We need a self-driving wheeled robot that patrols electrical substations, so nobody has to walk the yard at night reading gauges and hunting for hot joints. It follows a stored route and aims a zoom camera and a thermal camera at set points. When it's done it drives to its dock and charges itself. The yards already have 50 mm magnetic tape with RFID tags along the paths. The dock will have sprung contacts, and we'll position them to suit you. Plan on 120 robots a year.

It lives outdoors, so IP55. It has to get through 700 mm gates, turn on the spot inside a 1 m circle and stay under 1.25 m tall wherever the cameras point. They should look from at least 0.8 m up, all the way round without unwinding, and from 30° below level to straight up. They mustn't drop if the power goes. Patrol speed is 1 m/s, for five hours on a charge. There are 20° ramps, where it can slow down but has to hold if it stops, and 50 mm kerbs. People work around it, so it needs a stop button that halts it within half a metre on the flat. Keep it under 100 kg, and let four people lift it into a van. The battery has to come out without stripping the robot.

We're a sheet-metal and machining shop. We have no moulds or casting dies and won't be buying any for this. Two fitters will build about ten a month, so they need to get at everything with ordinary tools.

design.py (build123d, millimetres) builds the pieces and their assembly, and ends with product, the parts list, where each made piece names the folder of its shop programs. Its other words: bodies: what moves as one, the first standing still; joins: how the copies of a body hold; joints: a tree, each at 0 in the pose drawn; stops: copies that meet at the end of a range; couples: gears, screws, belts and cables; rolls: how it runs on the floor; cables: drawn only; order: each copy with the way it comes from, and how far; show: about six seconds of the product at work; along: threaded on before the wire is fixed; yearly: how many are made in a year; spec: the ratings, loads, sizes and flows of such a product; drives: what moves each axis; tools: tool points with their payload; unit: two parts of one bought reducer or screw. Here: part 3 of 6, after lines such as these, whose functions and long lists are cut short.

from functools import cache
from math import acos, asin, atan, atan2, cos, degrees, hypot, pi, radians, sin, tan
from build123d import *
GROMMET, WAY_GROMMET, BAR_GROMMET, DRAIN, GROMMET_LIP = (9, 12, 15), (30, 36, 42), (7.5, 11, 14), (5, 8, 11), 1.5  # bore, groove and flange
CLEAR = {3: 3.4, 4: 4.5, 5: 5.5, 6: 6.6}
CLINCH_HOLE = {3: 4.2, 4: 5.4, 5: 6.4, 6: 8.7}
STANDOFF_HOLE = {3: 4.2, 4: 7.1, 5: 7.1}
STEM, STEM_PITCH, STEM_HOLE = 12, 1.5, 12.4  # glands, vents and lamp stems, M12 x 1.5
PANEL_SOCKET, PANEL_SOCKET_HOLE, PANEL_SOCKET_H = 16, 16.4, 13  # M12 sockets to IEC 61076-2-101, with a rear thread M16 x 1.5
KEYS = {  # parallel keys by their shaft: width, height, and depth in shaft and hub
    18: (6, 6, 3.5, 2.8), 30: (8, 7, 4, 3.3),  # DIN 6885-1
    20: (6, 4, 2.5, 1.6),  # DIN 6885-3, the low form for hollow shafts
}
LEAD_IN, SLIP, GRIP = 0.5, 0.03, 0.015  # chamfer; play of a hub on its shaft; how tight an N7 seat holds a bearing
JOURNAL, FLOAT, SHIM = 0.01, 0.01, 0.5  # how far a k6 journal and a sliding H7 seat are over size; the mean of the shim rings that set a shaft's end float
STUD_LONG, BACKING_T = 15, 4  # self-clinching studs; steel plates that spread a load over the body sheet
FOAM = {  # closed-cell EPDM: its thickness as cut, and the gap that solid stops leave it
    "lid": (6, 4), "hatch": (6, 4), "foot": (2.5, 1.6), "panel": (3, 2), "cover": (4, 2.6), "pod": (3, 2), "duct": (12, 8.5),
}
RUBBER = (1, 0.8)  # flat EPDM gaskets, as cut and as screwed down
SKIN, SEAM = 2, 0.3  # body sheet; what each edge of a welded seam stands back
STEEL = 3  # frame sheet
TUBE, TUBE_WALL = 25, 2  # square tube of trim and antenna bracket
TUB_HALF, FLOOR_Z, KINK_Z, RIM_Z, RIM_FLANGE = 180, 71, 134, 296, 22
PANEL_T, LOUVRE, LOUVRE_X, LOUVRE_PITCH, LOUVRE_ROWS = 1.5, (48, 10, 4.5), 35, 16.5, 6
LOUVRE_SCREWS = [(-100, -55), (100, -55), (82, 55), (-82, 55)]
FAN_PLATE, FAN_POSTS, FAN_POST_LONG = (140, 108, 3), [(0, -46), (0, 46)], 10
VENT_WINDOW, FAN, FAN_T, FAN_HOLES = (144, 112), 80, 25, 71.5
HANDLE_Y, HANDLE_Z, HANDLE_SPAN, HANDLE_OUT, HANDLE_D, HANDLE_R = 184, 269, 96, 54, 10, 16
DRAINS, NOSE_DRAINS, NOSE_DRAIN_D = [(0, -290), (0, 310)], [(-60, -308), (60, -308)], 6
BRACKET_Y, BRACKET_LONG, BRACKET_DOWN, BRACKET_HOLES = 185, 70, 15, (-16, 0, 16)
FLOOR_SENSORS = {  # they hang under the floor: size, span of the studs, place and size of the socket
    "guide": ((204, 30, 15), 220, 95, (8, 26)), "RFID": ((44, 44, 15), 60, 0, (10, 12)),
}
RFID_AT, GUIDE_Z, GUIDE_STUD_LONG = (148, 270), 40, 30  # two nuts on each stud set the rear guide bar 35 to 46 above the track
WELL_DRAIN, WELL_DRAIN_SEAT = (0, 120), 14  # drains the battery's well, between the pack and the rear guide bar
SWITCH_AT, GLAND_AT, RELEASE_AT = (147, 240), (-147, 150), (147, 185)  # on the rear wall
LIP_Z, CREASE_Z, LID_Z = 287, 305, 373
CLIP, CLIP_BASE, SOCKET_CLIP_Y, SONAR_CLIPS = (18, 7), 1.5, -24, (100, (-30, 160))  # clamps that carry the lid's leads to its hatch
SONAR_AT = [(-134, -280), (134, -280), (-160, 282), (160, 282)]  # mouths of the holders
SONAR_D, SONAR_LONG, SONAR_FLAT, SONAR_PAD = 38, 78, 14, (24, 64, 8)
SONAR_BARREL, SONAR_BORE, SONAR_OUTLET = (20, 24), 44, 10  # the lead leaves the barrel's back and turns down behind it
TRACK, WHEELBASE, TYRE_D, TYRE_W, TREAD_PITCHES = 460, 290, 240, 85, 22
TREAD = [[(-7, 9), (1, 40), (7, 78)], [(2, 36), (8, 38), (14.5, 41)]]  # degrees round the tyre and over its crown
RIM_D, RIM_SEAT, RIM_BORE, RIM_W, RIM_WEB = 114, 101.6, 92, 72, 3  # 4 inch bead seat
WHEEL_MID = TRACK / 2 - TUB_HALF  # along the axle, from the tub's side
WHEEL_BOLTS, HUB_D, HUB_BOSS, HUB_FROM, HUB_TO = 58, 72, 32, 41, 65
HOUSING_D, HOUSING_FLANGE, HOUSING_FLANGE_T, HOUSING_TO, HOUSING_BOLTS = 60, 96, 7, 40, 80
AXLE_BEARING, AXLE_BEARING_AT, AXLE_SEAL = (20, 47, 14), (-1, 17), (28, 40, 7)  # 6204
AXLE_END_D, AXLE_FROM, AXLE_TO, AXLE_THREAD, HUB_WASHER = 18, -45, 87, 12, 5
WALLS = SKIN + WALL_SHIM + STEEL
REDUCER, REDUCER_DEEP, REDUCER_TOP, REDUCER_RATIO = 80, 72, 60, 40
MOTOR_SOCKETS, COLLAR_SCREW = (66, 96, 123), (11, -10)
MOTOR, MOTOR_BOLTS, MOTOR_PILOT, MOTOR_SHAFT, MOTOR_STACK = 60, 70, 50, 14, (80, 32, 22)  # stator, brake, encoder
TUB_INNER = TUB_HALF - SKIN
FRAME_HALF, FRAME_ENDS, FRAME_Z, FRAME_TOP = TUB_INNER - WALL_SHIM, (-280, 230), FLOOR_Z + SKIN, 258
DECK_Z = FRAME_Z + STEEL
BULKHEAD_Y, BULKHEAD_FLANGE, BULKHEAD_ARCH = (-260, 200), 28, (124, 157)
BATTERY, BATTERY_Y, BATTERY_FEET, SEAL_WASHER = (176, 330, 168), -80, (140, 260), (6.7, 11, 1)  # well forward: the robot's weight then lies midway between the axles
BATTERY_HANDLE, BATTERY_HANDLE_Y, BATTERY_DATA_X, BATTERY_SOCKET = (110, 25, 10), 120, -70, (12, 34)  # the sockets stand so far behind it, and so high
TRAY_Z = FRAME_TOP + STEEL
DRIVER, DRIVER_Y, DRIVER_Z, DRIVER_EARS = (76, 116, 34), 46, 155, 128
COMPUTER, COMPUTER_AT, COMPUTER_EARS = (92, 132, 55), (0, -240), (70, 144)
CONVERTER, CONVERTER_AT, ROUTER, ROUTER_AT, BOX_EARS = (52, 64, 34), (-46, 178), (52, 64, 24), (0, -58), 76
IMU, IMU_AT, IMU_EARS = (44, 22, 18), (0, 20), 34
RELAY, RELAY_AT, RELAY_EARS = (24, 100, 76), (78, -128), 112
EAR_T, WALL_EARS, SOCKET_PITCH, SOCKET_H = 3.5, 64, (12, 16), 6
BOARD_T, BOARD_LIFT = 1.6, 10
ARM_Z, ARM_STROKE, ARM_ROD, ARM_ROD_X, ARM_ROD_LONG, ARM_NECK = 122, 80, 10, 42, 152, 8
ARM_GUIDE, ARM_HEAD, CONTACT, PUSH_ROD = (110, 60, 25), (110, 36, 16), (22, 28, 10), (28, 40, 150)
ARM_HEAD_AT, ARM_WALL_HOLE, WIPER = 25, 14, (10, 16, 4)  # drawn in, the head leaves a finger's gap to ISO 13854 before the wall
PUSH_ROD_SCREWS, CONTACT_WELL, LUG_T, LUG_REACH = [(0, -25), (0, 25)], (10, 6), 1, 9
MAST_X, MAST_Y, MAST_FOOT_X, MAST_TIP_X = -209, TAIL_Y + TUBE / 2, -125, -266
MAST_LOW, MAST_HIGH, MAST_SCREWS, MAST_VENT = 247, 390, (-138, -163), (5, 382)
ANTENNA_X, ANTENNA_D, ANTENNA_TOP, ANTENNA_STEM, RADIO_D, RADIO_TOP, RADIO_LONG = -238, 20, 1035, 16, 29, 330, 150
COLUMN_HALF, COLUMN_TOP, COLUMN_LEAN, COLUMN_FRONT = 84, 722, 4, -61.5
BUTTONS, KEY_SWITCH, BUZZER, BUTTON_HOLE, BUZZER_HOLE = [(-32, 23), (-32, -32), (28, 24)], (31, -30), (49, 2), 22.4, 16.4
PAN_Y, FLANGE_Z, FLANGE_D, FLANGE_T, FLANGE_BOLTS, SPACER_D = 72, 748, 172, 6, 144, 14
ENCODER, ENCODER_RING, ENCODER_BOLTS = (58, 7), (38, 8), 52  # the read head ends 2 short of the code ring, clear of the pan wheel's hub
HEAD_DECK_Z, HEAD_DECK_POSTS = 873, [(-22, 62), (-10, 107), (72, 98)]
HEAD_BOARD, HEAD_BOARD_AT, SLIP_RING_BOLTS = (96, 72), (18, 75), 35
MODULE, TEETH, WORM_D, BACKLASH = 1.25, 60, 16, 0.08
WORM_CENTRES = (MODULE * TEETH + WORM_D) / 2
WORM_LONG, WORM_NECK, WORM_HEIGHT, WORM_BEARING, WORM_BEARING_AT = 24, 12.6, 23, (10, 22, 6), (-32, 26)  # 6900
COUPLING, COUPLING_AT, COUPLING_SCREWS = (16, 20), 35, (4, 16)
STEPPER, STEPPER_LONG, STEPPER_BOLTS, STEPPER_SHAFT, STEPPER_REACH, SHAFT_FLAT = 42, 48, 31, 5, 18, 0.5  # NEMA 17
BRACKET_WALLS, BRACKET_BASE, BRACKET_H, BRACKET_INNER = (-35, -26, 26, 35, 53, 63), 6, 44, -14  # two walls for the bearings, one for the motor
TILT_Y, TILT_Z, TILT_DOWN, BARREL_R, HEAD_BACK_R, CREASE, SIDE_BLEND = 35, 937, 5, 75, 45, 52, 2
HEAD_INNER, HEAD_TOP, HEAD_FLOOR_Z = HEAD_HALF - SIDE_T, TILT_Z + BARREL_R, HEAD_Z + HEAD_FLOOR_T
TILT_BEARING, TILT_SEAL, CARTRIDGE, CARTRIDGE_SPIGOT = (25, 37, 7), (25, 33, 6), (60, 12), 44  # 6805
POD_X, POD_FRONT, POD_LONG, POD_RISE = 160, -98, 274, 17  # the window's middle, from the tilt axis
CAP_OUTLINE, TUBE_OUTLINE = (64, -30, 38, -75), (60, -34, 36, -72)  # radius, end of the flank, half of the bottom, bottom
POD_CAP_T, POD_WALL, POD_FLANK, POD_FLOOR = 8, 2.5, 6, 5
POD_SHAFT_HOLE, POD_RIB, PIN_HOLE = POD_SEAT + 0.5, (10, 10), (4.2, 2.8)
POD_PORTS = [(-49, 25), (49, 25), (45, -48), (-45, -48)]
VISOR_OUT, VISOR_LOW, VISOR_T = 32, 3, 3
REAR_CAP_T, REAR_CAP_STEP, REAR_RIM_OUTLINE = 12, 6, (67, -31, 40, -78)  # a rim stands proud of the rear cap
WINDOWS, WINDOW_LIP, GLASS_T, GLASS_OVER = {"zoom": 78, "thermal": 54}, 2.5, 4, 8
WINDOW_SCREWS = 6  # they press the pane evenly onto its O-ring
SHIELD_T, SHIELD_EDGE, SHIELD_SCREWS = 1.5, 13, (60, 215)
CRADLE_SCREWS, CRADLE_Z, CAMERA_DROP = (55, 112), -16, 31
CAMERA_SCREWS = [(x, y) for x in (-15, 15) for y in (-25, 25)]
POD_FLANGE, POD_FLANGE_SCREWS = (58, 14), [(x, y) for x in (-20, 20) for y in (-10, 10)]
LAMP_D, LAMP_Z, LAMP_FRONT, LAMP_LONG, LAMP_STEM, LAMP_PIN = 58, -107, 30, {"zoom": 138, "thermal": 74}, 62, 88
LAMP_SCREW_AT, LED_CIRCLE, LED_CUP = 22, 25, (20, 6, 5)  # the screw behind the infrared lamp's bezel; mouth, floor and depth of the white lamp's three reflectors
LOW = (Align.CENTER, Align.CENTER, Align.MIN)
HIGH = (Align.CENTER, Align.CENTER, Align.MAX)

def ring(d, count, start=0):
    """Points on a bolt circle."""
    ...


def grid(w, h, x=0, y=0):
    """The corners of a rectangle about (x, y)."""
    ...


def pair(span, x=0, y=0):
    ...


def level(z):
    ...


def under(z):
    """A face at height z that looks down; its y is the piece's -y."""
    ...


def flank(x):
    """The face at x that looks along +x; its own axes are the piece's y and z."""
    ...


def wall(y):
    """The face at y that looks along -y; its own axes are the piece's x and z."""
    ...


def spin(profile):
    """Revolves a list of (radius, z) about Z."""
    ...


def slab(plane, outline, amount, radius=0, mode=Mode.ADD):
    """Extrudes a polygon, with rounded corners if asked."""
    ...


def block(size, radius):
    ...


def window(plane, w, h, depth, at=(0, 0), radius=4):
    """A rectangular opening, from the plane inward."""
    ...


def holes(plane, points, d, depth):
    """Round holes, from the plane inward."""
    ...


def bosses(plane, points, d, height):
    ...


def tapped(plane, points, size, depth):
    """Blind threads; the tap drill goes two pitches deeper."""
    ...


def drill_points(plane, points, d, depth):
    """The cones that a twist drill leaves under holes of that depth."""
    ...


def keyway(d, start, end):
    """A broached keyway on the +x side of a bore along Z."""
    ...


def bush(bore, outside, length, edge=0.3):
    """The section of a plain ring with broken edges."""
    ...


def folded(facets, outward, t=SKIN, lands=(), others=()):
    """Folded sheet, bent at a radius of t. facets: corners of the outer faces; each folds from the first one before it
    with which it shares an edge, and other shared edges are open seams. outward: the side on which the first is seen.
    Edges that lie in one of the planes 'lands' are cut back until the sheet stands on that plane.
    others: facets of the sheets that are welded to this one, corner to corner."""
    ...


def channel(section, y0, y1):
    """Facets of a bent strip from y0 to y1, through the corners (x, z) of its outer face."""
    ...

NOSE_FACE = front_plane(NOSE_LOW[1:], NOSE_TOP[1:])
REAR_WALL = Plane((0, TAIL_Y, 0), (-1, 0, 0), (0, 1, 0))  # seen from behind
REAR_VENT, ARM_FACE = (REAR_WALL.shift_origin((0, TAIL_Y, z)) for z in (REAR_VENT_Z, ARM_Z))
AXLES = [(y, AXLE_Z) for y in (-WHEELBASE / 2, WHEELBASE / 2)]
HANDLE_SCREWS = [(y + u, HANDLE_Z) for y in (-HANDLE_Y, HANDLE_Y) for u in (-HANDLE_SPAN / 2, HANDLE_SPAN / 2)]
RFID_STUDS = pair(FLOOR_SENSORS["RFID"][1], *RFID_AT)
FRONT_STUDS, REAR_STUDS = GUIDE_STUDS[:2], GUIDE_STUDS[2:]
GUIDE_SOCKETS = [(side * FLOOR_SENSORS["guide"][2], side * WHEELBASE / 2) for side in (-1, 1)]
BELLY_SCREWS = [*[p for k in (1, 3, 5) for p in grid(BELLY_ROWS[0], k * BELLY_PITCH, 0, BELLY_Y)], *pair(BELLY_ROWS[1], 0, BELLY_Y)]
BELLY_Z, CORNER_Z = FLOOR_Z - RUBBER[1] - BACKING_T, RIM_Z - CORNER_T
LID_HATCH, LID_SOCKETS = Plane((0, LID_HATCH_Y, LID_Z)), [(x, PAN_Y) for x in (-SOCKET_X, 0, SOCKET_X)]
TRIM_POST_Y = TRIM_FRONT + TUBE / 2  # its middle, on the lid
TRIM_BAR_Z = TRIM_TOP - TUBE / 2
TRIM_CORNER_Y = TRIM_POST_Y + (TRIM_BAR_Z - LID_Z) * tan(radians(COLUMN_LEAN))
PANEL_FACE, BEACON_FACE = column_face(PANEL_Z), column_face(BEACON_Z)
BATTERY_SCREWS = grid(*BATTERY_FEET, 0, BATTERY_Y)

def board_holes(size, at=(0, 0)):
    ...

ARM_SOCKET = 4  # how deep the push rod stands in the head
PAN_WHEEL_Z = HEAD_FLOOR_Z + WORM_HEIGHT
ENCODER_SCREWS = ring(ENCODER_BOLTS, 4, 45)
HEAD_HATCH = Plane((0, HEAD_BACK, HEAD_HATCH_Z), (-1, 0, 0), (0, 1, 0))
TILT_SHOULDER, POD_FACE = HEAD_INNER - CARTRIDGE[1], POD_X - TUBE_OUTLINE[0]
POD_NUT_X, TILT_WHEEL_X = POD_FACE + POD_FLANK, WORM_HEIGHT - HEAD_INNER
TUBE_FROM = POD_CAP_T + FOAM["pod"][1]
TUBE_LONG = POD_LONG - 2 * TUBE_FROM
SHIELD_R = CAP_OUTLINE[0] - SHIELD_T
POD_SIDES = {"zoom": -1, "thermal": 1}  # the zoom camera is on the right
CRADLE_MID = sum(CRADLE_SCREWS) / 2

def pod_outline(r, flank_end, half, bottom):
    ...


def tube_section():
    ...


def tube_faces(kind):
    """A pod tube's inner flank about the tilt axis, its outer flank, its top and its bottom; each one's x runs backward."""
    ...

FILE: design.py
def make_pod_tube(kind):
    inner, outer, top, bottom = tube_faces(kind)
    with BuildPart() as tube:
        extrude(level(-TUBE_FROM) * tube_section(), TUBE_LONG, dir=(0, 0, -1))
        tapped(level(-TUBE_FROM), POD_PORTS, 3, 10)
        tapped(under(-TUBE_FROM - TUBE_LONG), [(x, -y) for x, y in POD_PORTS], 3, 10)
        holes(inner, [(0, 0)], POD_SHAFT_HOLE, POD_FLANK)
        holes(inner, POD_FLANGE_SCREWS, 4, POD_FLANK)
        holes(outer, [(s, 0) for s in CRADLE_SCREWS], CLEAR[4], POD_FLANK)
        tapped(top, [(s, 0) for s in SHIELD_SCREWS], 4, 6)
        holes(bottom, [(LAMP_STEM, 0)], STEM_HOLE, POD_FLOOR)
        holes(bottom, [(LAMP_PIN, 0)], *PIN_HOLE)
        drill_points(bottom, [(LAMP_PIN, 0)], *PIN_HOLE)
    return tube.part


def window_screws(kind):
    return ring(WINDOWS[kind] + GLASS_OVER + 8.5, WINDOW_SCREWS)


VISOR_SLOPE = degrees(atan((VISOR_OUT - VISOR_LOW) / (CAP_OUTLINE[0] - CAP_OUTLINE[1])))
VISOR_EDGE = Plane((0, CAP_OUTLINE[0], VISOR_OUT), (1, 0, 0), (0, -sin(radians(VISOR_SLOPE)), cos(radians(VISOR_SLOPE))))
VISOR_END = CAP_OUTLINE[1] + 4


def visor_outline():
    r = CAP_OUTLINE[0]
    with BuildSketch() as outline:
        with Locations((0, -r)):
            SlotCenterToCenter(2 * r, 2 * r, rotation=90)
            SlotCenterToCenter(2 * r, 2 * (r - VISOR_T), rotation=90, mode=Mode.SUBTRACT)
        split(bisect_by=wall(VISOR_END), keep=Keep.BOTTOM)
    return outline.sketch


def make_front_cap(kind):
    with BuildPart() as cap:
        extrude(pod_outline(*CAP_OUTLINE), POD_CAP_T, dir=(0, 0, -1))
        extrude(visor_outline(), VISOR_OUT + 1, dir=(0, 0, 1))
        with Locations(VISOR_EDGE):
            Box(3 * CAP_OUTLINE[0], 2 * (CAP_OUTLINE[0] - VISOR_END + 6), VISOR_OUT, align=LOW, mode=Mode.SUBTRACT)
        holes(Plane.XY, [(0, 0)], WINDOWS[kind], POD_CAP_T)
        holes(Plane.XY, POD_PORTS, CLEAR[3], POD_CAP_T)
        holes(under(-POD_CAP_T), [(0, 0)], WINDOWS[kind] + GLASS_OVER + 0.4, POD_CAP_T - WINDOW_LIP)
        tapped(under(-POD_CAP_T), [(x, -y) for x, y in window_screws(kind)], 3, 5)
    return cap.part


def make_window_ring(kind):
    with BuildPart() as retainer:
        with BuildSketch():
            Circle((WINDOWS[kind] + GLASS_OVER) / 2 + 3)
            with Locations(*window_screws(kind)):
                Circle(4.2)
            Circle(WINDOWS[kind] / 2, mode=Mode.SUBTRACT)
        extrude(amount=SKIN)
        holes(level(SKIN), window_screws(kind), CLEAR[3], SKIN)
    return retainer.part


VENT_AT = (0, -45)


def make_rear_cap():
    with BuildPart() as cap:
        extrude(pod_outline(*CAP_OUTLINE), REAR_CAP_STEP, dir=(0, 0, 1))
        extrude(level(REAR_CAP_STEP) * pod_outline(*REAR_RIM_OUTLINE), REAR_CAP_T - REAR_CAP_STEP, dir=(0, 0, 1))
        holes(level(REAR_CAP_T), POD_PORTS, CLEAR[3], REAR_CAP_T)
        holes(level(REAR_CAP_T), [VENT_AT], STEM, REAR_CAP_T)
    return cap.part


def make_pod_gasket():
    (r, flank_end, half, bottom), t = TUBE_OUTLINE, FOAM["pod"][0]
    with BuildPart() as gasket:
        with BuildSketch():
            add(pod_outline(r + 1.5, flank_end - 0.5, half + 1, bottom - 1.5))
            add(pod_outline(r - 5, flank_end + 1, half - 3, bottom + 5), mode=Mode.SUBTRACT)
            with Locations(*POD_PORTS):
                Circle(6)
        extrude(amount=t)
        holes(level(t), POD_PORTS, 4.8, t)  # they grip the spacers
    return gasket.part


SHIELD_ARC = 2 * degrees(acos(SHIELD_EDGE / SHIELD_R))


def make_sun_shield():
    with BuildPart() as shield:
        with BuildSketch(Plane.XZ.rotated((0, 0, 90 - SHIELD_ARC / 2))):
            with Locations((SHIELD_R + SHIELD_T / 2, -POD_LONG / 2)):
                Rectangle(SHIELD_T, TUBE_LONG)
        revolve(axis=Axis.Z, revolution_arc=SHIELD_ARC)
        holes(tube_faces("zoom")[2].offset(SHIELD_T), [(s, 0) for s in SHIELD_SCREWS], CLEAR[4], 2 * SHIELD_T)
    return shield.part


def make_cradle():
    """Carries a camera from the pod's outer flank; here the pod's axis is Y, and Z is up."""
    x, low, half = TUBE_OUTLINE[0] - POD_FLANK, -CAMERA_DROP - SKIN, 42
    with BuildPart() as cradle:
        add(folded(channel([(-24, low), (x, low), (x, CRADLE_Z + 9)], -half, half), (0, 0, -1)))
        holes(level(-CAMERA_DROP), CAMERA_SCREWS, CLEAR[3], SKIN)
        holes(flank(x), [(s - CRADLE_MID, CRADLE_Z) for s in CRADLE_SCREWS], CLINCH_HOLE[4], SKIN)
    return cradle.part


def make_board(size):
    with BuildPart() as board:
        Box(*size, BOARD_T, align=LOW)
        holes(level(BOARD_T), board_holes(size), 3.2, BOARD_T)
    return board.part


# ================================================================ standard parts
SOCKET = {3: 2.5, 4: 3, 5: 4, 6: 5}
HEAD_D = {"ISO4762": {3: 5.5, 4: 7, 5: 8.5, 6: 10}, "ISO7380": {3: 5.7, 4: 7.6, 5: 9.5, 6: 10.5}}
NUTS = {"ISO10511 M4": (4, 7, 3.2, 5), "ISO4035 M12x1.5": (12, 18, 6), "ISO4035 M16x1.5": (16, 24, 8), "ISO7040 M6": (6, 10, 5.2, 7), "ISO7040 M12": (12, 18, 10.8, 14.4)}
CLINCH_BODY = {3: (6.3, 1.5), 4: (7.9, 2), 5: (8.7, 2), 6: (11, 4)}


def hexagon(plane, flats, amount, mode=Mode.ADD):
    slab(plane, ring(flats / cos(radians(30)), 6), amount, mode=mode)


@cache
def make_screw(name):
    kind, size = name.split(" M")
    d, length = map(int, size.split("x"))
    with BuildPart() as screw:
        shank = [(0, -length), (0.39 * d, -length), (d / 2, 0.12 * d - length), (d / 2, 0)]
        if kind == "ISO4026":
            spin([*shank, (0, 0)])
            hexagon(Plane.XY, d / 2, -0.45 * d, Mode.SUBTRACT)
            return screw.part
        r, h = HEAD_D[kind][d] / 2, d if kind == "ISO4762" else 0.55 * d
        with BuildSketch(Plane.XZ):
            with BuildLine():
                Polyline((0, h), *shank, (r, 0), (r, 0.9 * h if kind == "ISO4762" else 0.15 * h))
                if kind == "ISO4762":
                    Polyline((r, 0.9 * h), (r - 0.1 * h, h), (0, h))
                else:
                    RadiusArc((r, 0.15 * h), (0.42 * r, h), -1.2 * r)
                    Line((0.42 * r, h), (0, h))
            make_face()
        revolve(axis=Axis.Z)
        hexagon(level(h), SOCKET[d] if kind == "ISO4762" else 0.6 * d, -0.55 * h, Mode.SUBTRACT)
    return screw.part


@cache
def make_nut(d, flats, height, collar=0):
    with BuildPart() as nut:
        hexagon(Plane.XY, flats, height)
        if collar:
            Cylinder(0.46 * flats, collar, align=LOW)
        holes(level(2 * d), [(0, 0)], d, 2 * d)
    return nut.part


@cache
def make_annulus(bore, outside, length):
    """Washers, seals, bearing rings, standoffs and encoder rings."""
    with BuildPart() as annulus:
        Cylinder(outside / 2, length, align=LOW)
        Cylinder(bore / 2, length, align=LOW, mode=Mode.SUBTRACT)
    return annulus.part


def make_bearing_ring(bearing, outer, balls=True):
    bore, outside, width = bearing
    track, play = bore + 0.32 * (outside - bore), 0.1 * outer
    with BuildPart() as race:
        add(make_annulus(track + 2 * play, outside, width) if outer else make_annulus(bore, track, width))
        if balls:
            with Locations((0, 0, width / 2)):
                Torus(track / 2, width / 5 + play, mode=Mode.SUBTRACT if outer else Mode.ADD)
    return race.part


@cache
def make_lip_seal(bore, outside, width):
    """Free size: the lip is under its shaft's diameter, the rubber case over its seat's."""
    r, R = bore / 2 - 0.15, outside / 2 + 0.1
    with BuildPart() as seal:
        spin([(r, 1), (r + 1.2, 1), (r + 1.2, width - 2), (R - 1.2, width - 2), (R - 1.2, 0), (R, 0), (R, width), (r + 1, width), (r, width - 1)])
    return seal.part


def make_clinch_nut(d):
    with BuildPart() as nut:
        spin([(d / 2, -0.9), (CLINCH_HOLE[d] / 2, -0.9), (CLINCH_HOLE[d] / 2, 0), (CLINCH_BODY[d][0] / 2, 0), (CLINCH_BODY[d][0] / 2, CLINCH_BODY[d][1]), (d / 2, CLINCH_BODY[d][1])])
    return nut.part


def make_disc(d, length):
    """Studs and windows."""
    with BuildPart() as disc:
        Cylinder(d / 2, length, align=LOW)
    return disc.part


def make_o_ring(bore, cord):
    with BuildPart() as o_ring:
        Torus((bore + cord) / 2, cord / 2)
    return o_ring.part


def make_key(d, length):
    wide, high, *_ = KEYS[d]
    with BuildPart() as key:
        with BuildSketch():
            SlotOverall(length, wide)
        extrude(amount=high)
    return key.part


def make_lock_nut(d, outside, t):
    with BuildPart() as nut:
        spin(bush(d, outside, t, 0.5))
        with PolarLocations(outside / 2, 4):
            Box(4, t - 2, t, align=LOW, mode=Mode.SUBTRACT)
    return nut.part


DECK_POST = HEAD_DECK_Z - HEAD_FLOOR_Z


def make_deck_post():
    with BuildPart() as post:
        hexagon(Plane.XY, 7, DECK_POST)
        Cylinder(2, 6, align=HIGH)
        holes(level(DECK_POST), [(0, 0)], 4, 9)
    return post.part


def make_blind_standoff():
    with BuildPart() as standoff:
        Cylinder(STANDOFF_HOLE[4] / 2, FAN_POST_LONG, align=LOW)
        holes(level(FAN_POST_LONG), [(0, 0)], 4, FAN_POST_LONG - PANEL_T)
    return standoff.part


def make_dowel(d, length):
    with BuildPart() as dowel:
        spin([(0, 0), (0.4 * d, 0), (d / 2, 0.1 * d), (d / 2, length - 0.1 * d), (0.4 * d, length), (0, length)])
    return dowel.part


def make_grommet(size, t=SKIN):
    """Its groove lies on a sheet whose outer face is z = 0."""
    bore, groove, flange = (d / 2 for d in size)
    low = -t - GROMMET_LIP
    with BuildPart() as grommet:
        spin([(bore, low), (flange - 1, low), (flange, low + 1), (flange, -t), (groove, -t), (groove, 0), (flange, 0), (flange, GROMMET_LIP), (bore, GROMMET_LIP)])
    return grommet.part


def make_drain():
    """A flap that hangs on one side of the bore lets water out, and shuts against spray."""
    low = -SKIN - GROMMET_LIP
    with BuildPart() as drain:
        add(make_grommet(DRAIN))
        bosses(level(low), [(0, 0.6)], DRAIN[0] - 0.6, 0.4)
    return drain.part


def make_blanking_plug(hole, long):
    r = hole / 2
    with BuildPart() as plug:
        spin([(0, -long), (r - 0.5, -long), (r + 0.2, 1 - long), (r + 0.2, 0), (r + 2, 0), (r + 1.5, 1.5), (0, 1.5)])
    return plug.part


def make_cable_clip():
    wide, high = CLIP
    with BuildPart() as clip:
        block((wide + 10, 16, CLIP_BASE), 2)
        block((wide + 3, 8, high + 2 * CLIP_BASE), 1)
        window(wall(-4), wide, high, 8, (0, CLIP_BASE + high / 2), 1)
    return clip.part


def make_lug():
    """A ring terminal whose barrel is bent square to its ring."""
    with BuildPart() as lug:
        with BuildSketch():
            with Locations((0, LUG_REACH / 2)):
                SlotCenterToCenter(LUG_REACH, 9, rotation=90)
        extrude(amount=LUG_T)
        bosses(Plane.XY, [(0, LUG_REACH)], 6, 10)
        holes(level(LUG_T), [(0, 0)], 5.3, LUG_T)
    return lug.part


def make_gland():
    with BuildPart() as gland:
        spin([(3.3, -8), (6, -8), (6, 5.5), (8.4, 5.5), (8.4, 16), (6, 22), (3.3, 22)])
        hexagon(Plane.XY, 15, 3.5)
        holes(level(22), [(0, 0)], 6.6, 30)
    return gland.part


def make_vent():
    with BuildPart() as vent:
        hexagon(Plane.XY, 16, 3)
        spin([(0, -7), (STEM / 2, -7), (STEM / 2, 3), (7.5, 3), (7.5, 5.5), (6, 7), (0, 7)])
    return vent.part

def make_tube_plug():
    with BuildPart() as plug:
        block((TUBE, TUBE, 2), 1)
        Box(TUBE - 2 * TUBE_WALL + 0.08, TUBE - 2 * TUBE_WALL + 0.08, 8, align=HIGH)
    return plug.part


# ================================================================ bought units: wheels and their drives
def make_tyre():
    """A scooter tyre: a round crown with a centre groove, and swept grooves with cross sipes on each shoulder. Its beads are stretched onto the rim."""
    r, w, seat, bead = TYRE_D / 2, TYRE_W / 2, 0.98 * RIM_SEAT / 2, RIM_W / 2 - RIM_WEB

    def casing(inward):
        heel, round_r = (RIM_D / 2 + 1, bead - inward), w - inward
        with BuildPart() as body:
            with BuildSketch(Plane.XZ):
                with BuildLine():
                    ThreePointArc((r - w, round_r), (r - inward, 0), (r - w, -round_r))
                    for side in (-1, 1):
                        TangentArc((r - w, side * round_r), (heel[0], side * heel[1]), tangent=(-1, 0))
                    Polyline((heel[0], -heel[1]), (seat, -heel[1]), (seat, heel[1]), heel)
                make_face()
            revolve(axis=Axis.Z)
        return body.part

    def on_crown(around, over):
        radius = r - w + w * cos(radians(over))
        return radius * cos(radians(around)), radius * sin(radians(around)), w * sin(radians(over))

    with BuildPart() as grooves:
        for side in (-1, 1):
            for groove in TREAD:
                path = Edge.make_three_point_arc(*[on_crown(around, side * over) for around, over in groove])
                with BuildSketch(Plane(path @ 0, path @ 0 - path.arc_center, path % 0)):
                    Rectangle(4.5, 1.6)
                sweep(path=path)
    with BuildPart() as tyre:
        add(casing(0))
        add(casing(8), mode=Mode.SUBTRACT)
        add(make_annulus(TYRE_D - 5, TYRE_D + 2, 2).moved(Pos(0, 0, -1)), mode=Mode.SUBTRACT)
        with Locations(*[Rot(0, 0, 360 * (k + 0.5) / TREAD_PITCHES) for k in range(TREAD_PITCHES)]):
            add(grooves.part, mode=Mode.SUBTRACT)
    return tyre.part


VALVE_FACE, VALVE_HOLE, VALVE_IN = Plane((0, RIM_SEAT / 2, 18), (1, 0, 0), (0, -1, 0)), 8.5, 15


def make_rim_half():
    seat, bore, edge = RIM_SEAT / 2, RIM_BORE / 2, RIM_W / 2
    with BuildPart() as rim:
        spin([(HUB_BOSS / 2, 0), (seat, 0), (seat, edge - RIM_WEB), (RIM_D / 2, edge - RIM_WEB), (RIM_D / 2, edge - 1), (RIM_D / 2 - 1, edge),
              (bore + 2, edge), (bore, edge - 2), (bore, RIM_WEB + 5), (bore - 5, RIM_WEB), (HUB_BOSS / 2, RIM_WEB)])
        holes(level(RIM_WEB), ring(WHEEL_BOLTS, 6), CLEAR[6], RIM_WEB)
        holes(VALVE_FACE.offset(8), [(0, 0)], VALVE_HOLE, 10)
    return rim.part


def make_valve():
    """Bent to point out of the wheel, where a pump's chuck goes on."""
    with BuildPart() as valve:
        with BuildLine(Plane.YZ):
            FilletPolyline((0, 6), (0, VALVE_IN), (8, VALVE_IN), radius=5)
        with BuildSketch(level(6)):
            Circle(3)
        sweep()
        bosses(level(0.3), [(0, 0)], VALVE_HOLE, 6.5)
        bosses(wall(17), [(0, VALVE_IN)], 9, 10)  # its cap
    return valve.part


REDUCER_MID = -WALLS - REDUCER_DEEP / 2
MOTOR_FACE = Plane((0, REDUCER_TOP, REDUCER_MID), (1, 0, 0), (0, 1, 0))


COLLAR_ACCESS = Plane(MOTOR_FACE.location * Pos(COLLAR_SCREW[0], MOTOR / 2, COLLAR_SCREW[1]) * Rot(-90, 0, 0))  # a key reaches the collar's screw here
COLLAR_SEAT = Plane((COLLAR_SCREW[0], 3, COLLAR_SCREW[1]), (1, 0, 0), (0, 1, 0))


def make_reducer_case():
    with BuildPart() as case:
        with BuildSketch(level(-WALLS)):
            RectangleRounded(REDUCER, REDUCER, 6)
        extrude(amount=-REDUCER_DEEP)
        with BuildSketch(MOTOR_FACE):
            RectangleRounded(MOTOR, MOTOR, 4)
        extrude(amount=REDUCER / 2 - REDUCER_TOP)
        bosses(level(-WALLS), [(0, 0)], AXLE_BEARING[1] - 2 * SLIP, WALLS + AXLE_BEARING_AT[0] - SHIM)
        holes(Plane.XY, [(0, 0)], 38, WALLS)
        holes(Plane.XY, [(0, 0)], 30.1, WALLS + REDUCER_DEEP)
        holes(level(REDUCER_MID + 12), [(0, 0)], 62, 24)
        holes(MOTOR_FACE, [(0, 0)], MOTOR_PILOT, 3)
        holes(MOTOR_FACE, [(0, 0)], 24.1, 32)
        holes(MOTOR_FACE, [(0, 0)], 34, 17)
        holes(COLLAR_ACCESS, [(0, 0)], 8, MOTOR / 2)
        holes(level(-WALLS), ring(HOUSING_BOLTS, 4, 45), 6, 16)
        holes(MOTOR_FACE, ring(MOTOR_BOLTS, 4, 45), 5, 12)
    return case.part


def make_reducer_output():
    with BuildPart() as output:
        r, top, low = AXLE_END_D / 2, -WALLS - 1, 1 - WALLS - REDUCER_DEEP
        spin([(r, low), (15, low), (15, REDUCER_MID - 11.9), (30, REDUCER_MID - 11.9), (30, REDUCER_MID + 11.9), (15, REDUCER_MID + 11.9), (15, top), (r, top)])
        keyway(AXLE_END_D, low, top)
    return output.part


def make_reducer_input():
    with BuildPart() as pinion:
        end = REDUCER / 2 - REDUCER_TOP - 9.8
        spin([(0, end), (12, end), (12, -16), (16, -16), (16, -4), (MOTOR_SHAFT / 2, -4), (MOTOR_SHAFT / 2, -26), (0, -26)])
        window(Plane.XY, 20, 1.5, 22, (10, 0), 0)  # the slit of its clamping collar
        holes(COLLAR_SEAT.offset(12), [(0, 0)], 7.6, 12)
        holes(COLLAR_SEAT, [(0, 0)], CLEAR[4], 3)
        holes(COLLAR_SEAT, [(0, 0)], 4, 20)
    return pinion.part


def motor_section(start, length, bore, depth):
    slab(level(start), ring(MOTOR / cos(radians(22.5)), 8, 22.5), length)
    with Locations(*[(MOTOR / 2, 0, z) for z in MOTOR_SOCKETS if start < z < start + length]):
        Box(2 * SOCKET_H, 14, 12)
    holes(level(start + depth), [(0, 0)], bore, depth)


def make_motor_stator():
    with BuildPart() as stator:
        block((MOTOR, MOTOR, 8), 4)
        bosses(under(0), [(0, 0)], MOTOR_PILOT, 3)
        motor_section(0, MOTOR_STACK[0], MOTOR_SHAFT + 0.1, MOTOR_STACK[0])
        holes(Plane.XY, [(0, 0)], MOTOR_SHAFT + 0.1, 3)
        holes(level(MOTOR_STACK[0] - 8), [(0, 0)], 31, MOTOR_STACK[0] - 20)
        holes(level(8), ring(MOTOR_BOLTS, 4, 45), CLEAR[5], 8)
    return stator.part


def make_motor_brake():
    with BuildPart() as brake:
        motor_section(MOTOR_STACK[0], MOTOR_STACK[1], MOTOR_SHAFT + 0.1, MOTOR_STACK[1])
    return brake.part


def make_motor_encoder():
    with BuildPart() as encoder:
        motor_section(sum(MOTOR_STACK[:2]), MOTOR_STACK[2], MOTOR_SHAFT + 0.1, 12)
    return encoder.part


def make_motor_rotor():
    r, top = MOTOR_SHAFT / 2, MOTOR_STACK[0] - 8.1
    with BuildPart() as rotor:
        spin([(0, -25), (r, -25), (r, 12.1), (15, 12.1), (15, top), (r, top), (r, sum(MOTOR_STACK[:2]) + 10), (0, sum(MOTOR_STACK[:2]) + 10)])
    return rotor.part


# ================================================================ bought units: electrics
UNITS = {  # size, screw holes, cooling fins, columns and rows of keyed sockets
    "Servo driver": (DRIVER, pair(DRIVER_EARS), 9, 5, 1),
    "Fuse box": ((40, 52, 38), pair(WALL_EARS), 0, 3, 3),
    "Charging diode": ((34, 52, 24), pair(WALL_EARS), 0, 2, 2),
    "Precharge unit": ((34, 52, 24), pair(WALL_EARS), 0, 2, 2),
    "Safety relay": (RELAY, pair(RELAY_EARS), 0, 1, 4),
    "Distribution block": ((64, 52, 30), pair(WALL_EARS), 0, 5, 3),
    "Computer": (COMPUTER, grid(*COMPUTER_EARS), 18, 4, 1),
    "Inertial unit": (IMU, pair(IMU_EARS), 0, 1, 1),
    "Converter": (CONVERTER, pair(BOX_EARS), 7, 4, 1),
    "Ethernet switch": (ROUTER, pair(BOX_EARS), 0, 4, 2),
}


def socket_of(name, column, row=0):
    size, _, fins, columns, rows = UNITS[name]
    return (column - (columns - 1) / 2) * SOCKET_PITCH[0], size[1] / 2 - 10 if fins else (row - (rows - 1) / 2) * SOCKET_PITCH[1], size[2]


def make_unit(name):
    """A cased unit on a base with screw holes."""
    (w, long, high), ears, fins, columns, rows = UNITS[name]
    with BuildPart() as unit:
        block((w, 2 * ears[-1][1] + 12, EAR_T), 3)
        block((w, long, high - SOCKET_H), 3)
        with Locations(*[socket_of(name, column, row) for column in range(columns) for row in range(rows)]):
            Box(10, 10, SOCKET_H, align=HIGH)
        if fins:
            with Locations((0, -8, high)), GridLocations((w - 8) / (fins - 1), 1, fins, 1):
                Box(2, long - 24, SOCKET_H, align=HIGH)
        holes(level(EAR_T), ears, CLEAR[4], EAR_T)
    return unit.part


def make_contactor():
    with BuildPart() as contactor:
        block((48, WALL_EARS + 12, EAR_T), 6)
        Cylinder(23, 52, align=LOW)
        bosses(level(52), pair(24), 8, 10)
        holes(level(EAR_T), pair(WALL_EARS), CLEAR[4], EAR_T)
    return contactor.part


def make_battery():
    with BuildPart() as battery:
        block(BATTERY, 6)
        chamfer(battery.edges().group_by(Axis.Z)[-1], 2)
        out, high = BATTERY_SOCKET
        with Locations((0, BATTERY[1] / 2, high)):  # its keyed power socket and its data socket look up, and are the first to come into reach
            Box(40, 4 * out, 20, align=HIGH)
            with Locations((BATTERY_DATA_X, 0)):
                Box(14, 3 * out, 14, align=HIGH)
        holes(under(0), grid(*BATTERY_FEET), 6, 14)
        long, wide, high = BATTERY_HANDLE
        for y in (-BATTERY_HANDLE_Y, BATTERY_HANDLE_Y):  # two webbing handles, which lie flat under the tray
            loop = [(-long / 2, 0), (2 - long / 2, 0), (16 - long / 2, high - 2), (long / 2 - 16, high - 2), (long / 2 - 2, 0), (long / 2, 0), (long / 2 - 15, high), (15 - long / 2, high)]
            slab(wall(y + wide / 2), [(x, BATTERY[2] + z) for x, z in loop], wide)
    return battery.part


def make_floor_sensor(kind):
    """Its back lies on z = 0, and its socket goes up through the floor."""
    size, span, socket_x, socket = FLOOR_SENSORS[kind]
    with BuildPart() as sensor:
        block((span + 12, size[1], EAR_T), 3)
        block(size, 3)
        bosses(under(0), [(socket_x, 0)], *socket)
        holes(level(EAR_T), [(-span / 2, 0), (span / 2, 0)], CLEAR[4], EAR_T)
    return sensor.part


def make_fan():
    """It blows toward its struts, at z = 0."""
    with BuildPart() as fan:
        block((FAN, FAN, FAN_T), 4)
        holes(level(FAN_T), [(0, 0)], FAN - 4, FAN_T)
        Cylinder(16, FAN_T - 2, align=LOW)
        with PolarLocations(0, 2, 45, 180):
            Box(FAN, 3, 3, align=LOW)
        with PolarLocations(25, 7), Locations(Location((0, 0, 13), (35, 0, 0))):
            Box(23, 20, 1.2)
        holes(level(FAN_T), grid(FAN_HOLES, FAN_HOLES), 4.4, FAN_T)
    return fan.part


PISTON_AT = 30 - PUSH_ROD[2]  # retracted, from the push rod's flange
GUIDE_AT, ARM_ROD_AT = -SKIN - RUBBER[1] - ARM_GUIDE[2], ARM_HEAD_AT + ARM_HEAD[2] - ARM_ROD_LONG  # from the rear wall
PUSH_ROD_TIP = ARM_HEAD_AT + ARM_SOCKET - GUIDE_AT


def make_push_rod_case():
    with BuildPart() as case:
        with BuildSketch():
            RectangleRounded(*PUSH_ROD[:2], 8)
        extrude(amount=-PUSH_ROD[2])
        with BuildSketch():
            RectangleRounded(PUSH_ROD[0], 60, 4)
        extrude(amount=-4)
        holes(Plane.XY, PUSH_ROD_SCREWS, CLEAR[4], 4)
        holes(Plane.XY, [(0, 0)], ARM_ROD, -PISTON_AT)
        holes(level(PISTON_AT + 10 + ARM_STROKE), [(0, 0)], 16, 10 + ARM_STROKE)
    return case.part


def make_push_rod():
    r = ARM_ROD / 2 - 0.05
    with BuildPart() as ram:
        spin([(0, PISTON_AT), (7.95, PISTON_AT), (7.95, PISTON_AT + 10), (r, PISTON_AT + 10), (r, PUSH_ROD_TIP), (0, PUSH_ROD_TIP)])
        holes(level(PUSH_ROD_TIP), [(0, 0)], 5, 12)
    return ram.part


def make_panel_unit(thread, bezel, high, deep, well=0):
    """The body of a button, lamp or switch: its bezel stands on the panel at z = 0; 'well' takes its cap."""
    with BuildPart() as unit:
        spin([(0, -deep), (thread / 2 - 1.5, -deep), (thread / 2 - 1.5, -14), (thread / 2, -14), (thread / 2, 0), (bezel / 2, 0), (bezel / 2, high - 1), (bezel / 2 - 1, high), (0, high)])
        if well:
            holes(level(high), [(0, 0)], well, 2)
    return unit.part


def make_dome(d, start, side, crown, stem=0):
    """A cap, lens or knob with a crowned top."""
    with BuildPart() as dome:
        with BuildSketch(Plane.XZ):
            with BuildLine():
                Polyline((0, start + side + crown), (0, start), (d / 2, start), (d / 2, start + side))
                TangentArc((0, start + side + crown), (d / 2, start + side), tangent=(1, 0))
            make_face()
        revolve(axis=Axis.Z)
        if stem:
            bosses(under(start), [(0, 0)], 18, stem)
    return dome.part


def make_key_barrel():
    with BuildPart() as barrel:
        bosses(level(2), [(0, 0)], 14, 4)
        window(level(6), 2, 8, 3, radius=0)
    return barrel.part


def make_sonar():
    r, long = (SONAR_BARREL[0] - 0.1) / 2, SONAR_BARREL[1]
    with BuildPart() as sonar:
        spin([(0, -long), (r - LEAD_IN, -long), (r, LEAD_IN - long), (r, 0), (20, 0), (20, 5), (18.5, 6.5), (13, 6.5), (13, 5), (9.5, 5), (9.5, 6.5), (0, 6.5)])
    return sonar.part


ANTENNA_Z, ANTENNA_TAIL = MAST_HIGH + TUBE / 2, 58


def make_antenna():
    r, long = ANTENNA_D / 2, ANTENNA_TOP - ANTENNA_Z
    with BuildPart() as antenna:
        spin([(0, -ANTENNA_TAIL), (ANTENNA_STEM / 2, -ANTENNA_TAIL), (ANTENNA_STEM / 2, 0), (r + 0.5, 0), (r + 0.5, 14), (r, 14), (r, long - 16),
              (r + 0.8, long - 16), (r + 0.8, long - 2), (r - 1, long), (0, long)])
    return antenna.part


RADIO_NECK = ANTENNA_Z - ANTENNA_TAIL - RADIO_TOP


def make_radio():
    r = RADIO_D / 2
    with BuildPart() as radio:
        spin([(0, -RADIO_LONG), (7, -RADIO_LONG), (7, 12 - RADIO_LONG), (r, 22 - RADIO_LONG), (r, -3), (r - 3, 0), (7, 0), (7, 5), (10, 5), (10, RADIO_NECK + 10), (0, RADIO_NECK + 10)])
        holes(level(RADIO_NECK + 10), [(0, 0)], ANTENNA_STEM, 10)
    return radio.part


# ================================================================ bought units: head
def make_stepper():
    """The shaft points to +z from the face at z = 0."""
    with BuildPart() as stepper:
        with BuildSketch():
            Rectangle(STEPPER, STEPPER)
            Rectangle(54, 54, rotation=45, mode=Mode.INTERSECT)
        extrude(amount=-STEPPER_LONG)
        bosses(Plane.XY, [(0, 0)], WORM_BEARING[1] - SLIP, 2)
        holes(level(2), [(0, 0)], 17, 2)
        holes(Plane.XY, [(0, 0)], STEPPER_SHAFT + 0.1, STEPPER_LONG - 2)
        holes(level(-9), [(0, 0)], 23, STEPPER_LONG - 18)
        holes(Plane.XY, grid(STEPPER_BOLTS, STEPPER_BOLTS), 3.2, STEPPER_LONG)
        holes(under(-STEPPER_LONG), grid(STEPPER_BOLTS, STEPPER_BOLTS), 6, 4)
    return stepper.part


def make_stepper_rotor():
    r, low = STEPPER_SHAFT / 2, 9.1 - STEPPER_LONG
    with BuildPart() as rotor:
        spin([(0, low - 6), (r, low - 6), (r, low), (11, low), (11, -9.1), (r, -9.1), (r, STEPPER_REACH), (0, STEPPER_REACH)])
        with Locations((0, r, STEPPER_REACH)):
            Box(STEPPER_SHAFT, 2 * SHAFT_FLAT, 12, align=HIGH, mode=Mode.SUBTRACT)
    return rotor.part


def make_encoder():
    with BuildPart() as encoder:
        spin(bush(ENCODER_RING[0] + 1, *ENCODER))
        holes(level(ENCODER[1]), ENCODER_SCREWS, CLEAR[3], ENCODER[1])
    return encoder.part


SLIP_RING_LONG, SLIP_RING_ROTOR, SLIP_RING_BUSH = 36, (7.8, 9), (7.5, 19, 14)


def make_slip_ring():
    with BuildPart() as stator:
        spin([(4.05, 0), (22, 0), (22, 2.5), (11, 2.5), (11, SLIP_RING_LONG), (0, SLIP_RING_LONG), (0, 30), (6, 30), (6, 4), (4.05, 4)])
        holes(level(2.5), ring(SLIP_RING_BOLTS, 3, 90), CLEAR[3], 2.5)
    return stator.part


def make_slip_ring_rotor():
    with BuildPart() as rotor:
        r, long = SLIP_RING_ROTOR[0] / 2, SLIP_RING_ROTOR[1]
        spin([(0, -long), (r, -long), (r, 4.1), (5.9, 4.1), (5.9, 29.9), (0, 29.9)])
    return rotor.part


PLUGS = {"M12": (12, 15, 45), "M8": (8, 10, 30)}  # thread, diameter and length; the first passes the spindle, the second the tilt shaft
PLUG_GRIP = 6


def make_panel_socket(capped=False):
    """Its flange seals on the sheet at z = 0."""
    r, R = PLUGS["M12"][0] / 2, PANEL_SOCKET / 2
    with BuildPart() as socket:
        spin([(0, -13), (R, -13), (R, 0), (r, 0), (r, PANEL_SOCKET_H), (0, PANEL_SOCKET_H)])
        hexagon(Plane.XY, 20, 4)
        if capped:
            bosses(level(6), [(0, 0)], 16, 10)
    return socket.part


def make_plug(kind):
    """Its coupling nut draws it down to the socket's face at z = 0."""
    thread_d, d, long = PLUGS[kind]
    top = long - PLUG_GRIP
    with BuildPart() as plug:
        spin([(0, -PLUG_GRIP), (d / 2, -PLUG_GRIP), (d / 2, PLUG_GRIP), (d / 2 - 0.5, PLUG_GRIP), (d / 2 - 0.5, top - 8), (d / 2 - 2, top), (0, top)])
        holes(Plane.XY, [(0, 0)], thread_d, PLUG_GRIP)
    return plug.part


CAMERA_BASE = Plane((0, -CAMERA_DROP, -CRADLE_MID), (1, 0, 0), (0, -1, 0))
CAMERA_BACK, CAMERA_SOCKET, LAMP_OUTLET = -135, 8, -19


def make_camera(lens, body_from):
    with BuildPart() as camera:
        with BuildSketch(level(-body_from)):
            RectangleRounded(54, 2 * CAMERA_DROP, 4)
        extrude(amount=body_from + CAMERA_BACK)
        r = lens / 2
        spin([(0, -body_from), (r, -body_from), (r, -13), (r - 3, -13), (r - 3, -15), (r - 9, -17), (r - 9, -19), (r - 14, -19), (0, -16)])
        holes(CAMERA_BASE, CAMERA_SCREWS, 3, 6)
        bosses(under(CAMERA_BACK), [(0, 0), (0, -LAMP_OUTLET)], PLUGS["M8"][0], CAMERA_SOCKET)
    return camera.part


LAMP_BEZEL, LAMP_FOOT = 10, TUBE_OUTLINE[3] - LAMP_Z
LAMP_SEAT = Plane((0, LAMP_FOOT, LAMP_FRONT), (0, 0, -1), (0, 1, 0))  # x runs backward from the pod's face
LAMP_SIDE = Plane((1 - LAMP_D / 2, 0, -LAMP_SCREW_AT), (0, 0, 1), (-1, 0, 0))


def make_lamp(kind):
    r, long = LAMP_D / 2 - 1, LAMP_LONG[kind]
    seam = [(r, -75), (r - 0.8, -75), (r - 0.8, -73), (r, -73)] if long > 100 else []
    with BuildPart() as lamp:
        spin([(0, -long), (r - 3, -long), (r, 3 - long), *seam, (r, -LAMP_BEZEL), (r - 5, -LAMP_BEZEL), (8, -26), (0, -26)])
        slab(LAMP_SEAT, [(LAMP_STEM - 11, -10), (LAMP_PIN + 6, -10), (LAMP_PIN + 6, 10), (LAMP_STEM - 11, 10)], -10, 3)
        bosses(LAMP_SEAT, [(LAMP_STEM, 0)], STEM, 13)
        bosses(LAMP_SEAT, [(LAMP_PIN, 0)], 4, 2.5)
        if kind == "thermal":
            bosses(LAMP_SIDE.offset(-1), [(0, 0)], 7, 1)
            holes(LAMP_SIDE, [(0, 0)], 3, 8)
    return lamp.part


def make_reflector():
    mouth, floor, deep = LED_CUP
    with BuildPart() as reflector:
        bosses(level(-2 - deep - 1), [(0, 0)], LAMP_D - 10, deep + 1)
        with Locations(level(-2)), PolarLocations(LED_CIRCLE / 2, 3, 90):
            Cone(floor / 2, mouth / 2, deep, align=HIGH, mode=Mode.SUBTRACT)
    return reflector.part


def make_lamp_bezel():
    r = LAMP_D / 2
    with BuildPart() as bezel:
        spin([(r - 5, -LAMP_BEZEL), (r, -LAMP_BEZEL), (r, -1), (r - 1, 0), (r - 5, 0)])
    return bezel.part


# ================================================================ where every copy stands
HOME, FLIP = Location(), Rot(180, 0, 0)


def frame_at(origin, x, z):
    return Plane(origin, x, z).location


def on(frames, points=((0, 0),), z=0, flip=False):
    """Places at the points of each frame, z above it; flipped ones look the other way."""
    frames = frames if isinstance(frames, list) else [frames]
    return [(f.location if isinstance(f, Plane) else f) * Pos(x, y, z) * (FLIP if flip else HOME) for f in frames for x, y in points]


def sideways(x, points, inward=False):
    """Places at (y, z) on the right and the left side, x from the middle, looking out or in."""
    return [frame_at((side * x, y, z), (0, 1, 0), (-side if inward else side, 0, 0)) for side in (-1, 1) for y, z in points]


def squeezed(frames, name, z=0, sunk=0.5):
    """Places foam in a gap that begins z above each frame. It is drawn as cut, and this share of its squeeze lies in the lower face."""
    cut, gap = FOAM[name]
    return on(frames, z=z - (cut - gap) * sunk)


def keyed(frames, d, z):
    return [f * frame_at((d / 2 - KEYS[d][2], 0, z), (0, 0, 1), (1, 0, 0)) for f in frames]


WHEELS = ["front right", "front left", "rear right", "rear left"]
axles = [frame_at((side * TUB_HALF, y, z), (0, side, 0), (side, 0, 0)) for y, z in AXLES for side in (-1, 1)]
reducer_inputs = [axle * MOTOR_FACE.location for axle in axles]
motors = [frame_at(place.position, (0, -place.position.Y, 0), (0, 0, 1)) for place in reducer_inputs]  # sockets toward the drivers
rims = on(axles, z=WHEEL_MID)
vents = on([NOSE_FACE, REAR_VENT], z=RUBBER[1])
hatches = {"lid": LID_HATCH, "head": HEAD_HATCH}
GUIDE_BACKS = BELLY_Z, GUIDE_Z + FLOOR_SENSORS["guide"][0][2]  # the front bar lies flat on the belly plate, behind the chin and 51 above the track
guide_bars = [Pos(0, y, z) * Rot(0, 0, 180 if y < 0 else 0) * FLIP for (y, _), z in zip(AXLES, GUIDE_BACKS)]  # on the axle lines they keep their height over ramps, and no step meets them
FAN_AT, RUBBER_AT = PANEL_T - FAN_POST_LONG - FAN_PLATE[2], -sum(RUBBER) / 2
sonars = [frame_at((x, y, LID_Z + SONAR_PAD[2] + SONAR_FLAT), (-1 if y > 0 else 1, 0, 0), (0, y, 0)) for x, y in SONAR_AT]
drivers = [frame_at((side * (FRAME_HALF - STEEL), y, DRIVER_Z), (0, -side, 0), (-side, 0, 0)) for side in (-1, 1) for y in (-DRIVER_Y, DRIVER_Y)]
bulkheads = [Pos(0, y, 0) * Rot(0, 0, turn) for y, turn in zip(BULKHEAD_Y, (0, 180))]
rear_bay = bulkheads[1] * wall(-STEEL).location
rear_wall = [REAR_WALL.location * Pos(-x, z) for x, z in (SWITCH_AT, GLAND_AT, RELEASE_AT)]
LID_LEADS, lid_sockets = ("Head", "Panel", "Stop"), on(HOME, LID_SOCKETS, LID_Z)
arm, tray, panel = ARM_FACE.location, Pos(0, 0, TRAY_Z), PANEL_FACE.offset(FOAM["panel"][1]).location
buttons = on(panel, BUTTONS, SKIN)
TRIM_X, LEAN = COLUMN_HALF + TUBE / 2, radians(COLUMN_LEAN)
trim_posts = [frame_at((x, TRIM_POST_Y, LID_Z), (0, cos(LEAN), -sin(LEAN)), (0, sin(LEAN), cos(LEAN))) for x in (-TRIM_X, TRIM_X)]
trim_bars = [frame_at((x, TRIM_CORNER_Y, TRIM_BAR_Z), (0, 0, -1), (0, 1, 0)) for x in (-TRIM_X, TRIM_X)]
mast_foot, mast_arm = frame_at((MAST_X, MAST_Y, MAST_LOW), (0, 0, 1), (1, 0, 0)), frame_at((MAST_X, MAST_Y, MAST_HIGH), (0, 0, -1), (-1, 0, 0))
antenna = Pos(ANTENNA_X, MAST_Y, ANTENNA_Z)
pan = Pos(0, PAN_Y, 0)
tilt = Pos(0, TILT_Y, TILT_Z) * Rot(TILT_DOWN, 0, 0)
tilt_shaft = tilt * frame_at((0, 0, 0), (0, 1, 0), (1, 0, 0))
worm_wheels = [pan * Pos(0, 0, PAN_WHEEL_Z), tilt * frame_at((TILT_WHEEL_X, 0, 0), (0, 1, 0), (-1, 0, 0))]
brackets = [pan * Pos(WORM_CENTRES, 0, HEAD_FLOOR_Z), frame_at((-HEAD_INNER, TILT_Y, TILT_Z - WORM_CENTRES), (0, 0, -1), (1, 0, 0))]
worm_axes = [b * frame_at((0, 0, WORM_HEIGHT), (1, 0, 0), (0, 1, 0)) for b in brackets]
worms = [worm_axes[0], worm_axes[1] * Rot(0, 0, -TILT_DOWN * TEETH)]
couplings, steppers = on(worms, z=COUPLING_AT), on(worm_axes, z=BRACKET_WALLS[5], flip=True)
cartridges = sideways(HEAD_INNER, [(TILT_Y, TILT_Z)], inward=True)
tilt_bearings = [c * Pos(0, 0, CARTRIDGE[1] - TILT_BEARING[2] + shim) for c, shim in zip(cartridges, (0, SHIM))]
encoders = [pan * Pos(0, 0, HEAD_FLOOR_Z), cartridges[1] * Pos(0, 0, CARTRIDGE[1])]
deck = pan * Pos(0, 0, HEAD_DECK_Z)
pods = [tilt * frame_at((side * POD_X, POD_FRONT, POD_RISE), (1, 0, 0), (0, -1, 0)) for side in POD_SIDES.values()]
pod_flanges = [tilt * frame_at((side * POD_FACE, 0, 0), (0, 1, 0), (-side, 0, 0)) for side in POD_SIDES.values()]
cradles = [pod * frame_at((0, 0, -CRADLE_MID), (side, 0, 0), (0, 1, 0)) for pod, side in zip(pods, POD_SIDES.values())]
lamps = on(pods, [(0, LAMP_Z)], -LAMP_FRONT)
rear_caps = [pod * Pos(0, 0, POD_CAP_T - POD_LONG) * Rot(0, 180, 0) for pod in pods]
pod_joints = [pod * Pos(0, 0, z) for pod in pods for z in (-TUBE_FROM, POD_CAP_T - POD_LONG)]
GLASS_AT = -POD_CAP_T

at = {
    # tub
    "Tub": [HOME], "Tub front": [HOME], "Tub rear": [HOME], "Nose": [HOME],
    **{f"{end} corner": [Pos(0, 0, RIM_Z) * Rot(0, 180, 0), Pos(0, 0, CORNER_Z)] for end in ("Front", "Rear")},
    "Lid bracket": [Pos(side * TUB_HALF, y, RIM_Z - SKIN) * Rot(0, 0, 90 - 90 * side) for side in (-1, 1) for y in (-BRACKET_Y, BRACKET_Y)],
    "Handle": sideways(TUB_HALF, [(-HANDLE_Y, HANDLE_Z), (HANDLE_Y, HANDLE_Z)]),
    "Handle plate": sideways(TUB_INNER, [(-HANDLE_Y, HANDLE_Z), (HANDLE_Y, HANDLE_Z)], inward=True),
    "Handle screw": sideways(TUB_INNER - BACKING_T, HANDLE_SCREWS, inward=True),
    "Louvre panel": vents, "Louvre gasket": on(vents, z=RUBBER_AT), "Louvre screw": on(vents, LOUVRE_SCREWS, PANEL_T),
    "Louvre nut": on([NOSE_FACE, REAR_VENT], LOUVRE_SCREWS, -SKIN, flip=True),
    "Duct": squeezed(vents, "duct", -FOAM["duct"][1], 2 / 3), "Filter": on(vents, z=-FOAM["duct"][1]), "Fan plate": on(vents, z=FAN_AT),
    "Fan standoff": on(vents, FAN_POSTS, PANEL_T, flip=True), "Fan plate screw": on(vents, FAN_POSTS, FAN_AT, flip=True),
    "Fan": on(vents[0], z=FAN_AT - FAN_T) + on(vents[1], z=FAN_AT, flip=True),  # in at the nose, out at the tail
    "Fan screw": on(vents, grid(FAN_HOLES, FAN_HOLES), FAN_AT + FAN_PLATE[2]),
    "Fan nut": on(vents, grid(FAN_HOLES, FAN_HOLES), FAN_AT - FAN_T, flip=True), "Drain": on(HOME, DRAINS, FRAME_Z) + on(HOME, [WELL_DRAIN], BELLY_Z + SKIN),
    "RFID reader": [Pos(*RFID_AT, FLOOR_Z) * Rot(0, 0, 90) * FLIP],
    "Sensor stud": on(HOME, RFID_STUDS, FRAME_Z, flip=True) + on(HOME, FRONT_STUDS, BELLY_Z + BACKING_T, flip=True),
    "Sensor nut": on(HOME, RFID_STUDS, FLOOR_Z - EAR_T, flip=True) + on(HOME, FRONT_STUDS, BELLY_Z - EAR_T, flip=True),
    "Main switch": rear_wall[:1], "Main switch knob": rear_wall[:1], "Gland": rear_wall[1:2], "Release socket": rear_wall[2:],
    # frame and electrics
    "Frame": [HOME], "Bulkhead": bulkheads, "Belly nut": on(HOME, BELLY_SCREWS, DECK_Z),
    "Belly plate": [Pos(0, 0, BELLY_Z)], "Belly gasket": [Pos(0, 0, FLOOR_Z + RUBBER_AT)], "Belly screw": on(HOME, BELLY_SCREWS, BELLY_Z, flip=True),
    "Battery": [Pos(0, BATTERY_Y, BELLY_Z + BACKING_T)], "Battery washer": on(HOME, BATTERY_SCREWS, BELLY_Z, flip=True),
    "Battery screw": on(HOME, BATTERY_SCREWS, BELLY_Z - SEAL_WASHER[2], flip=True),

    "Guide sensor": guide_bars, "Guide stud": on(HOME, REAR_STUDS, BELLY_Z + BACKING_T, flip=True), "Guide grommet": on(HOME, GUIDE_SOCKETS[1:], BELLY_Z + BACKING_T),
    "Guide nut": on(HOME, REAR_STUDS, GUIDE_BACKS[1] + NUTS["ISO10511 M4"][3], flip=True) + on(HOME, REAR_STUDS, GUIDE_BACKS[1] - EAR_T, flip=True),
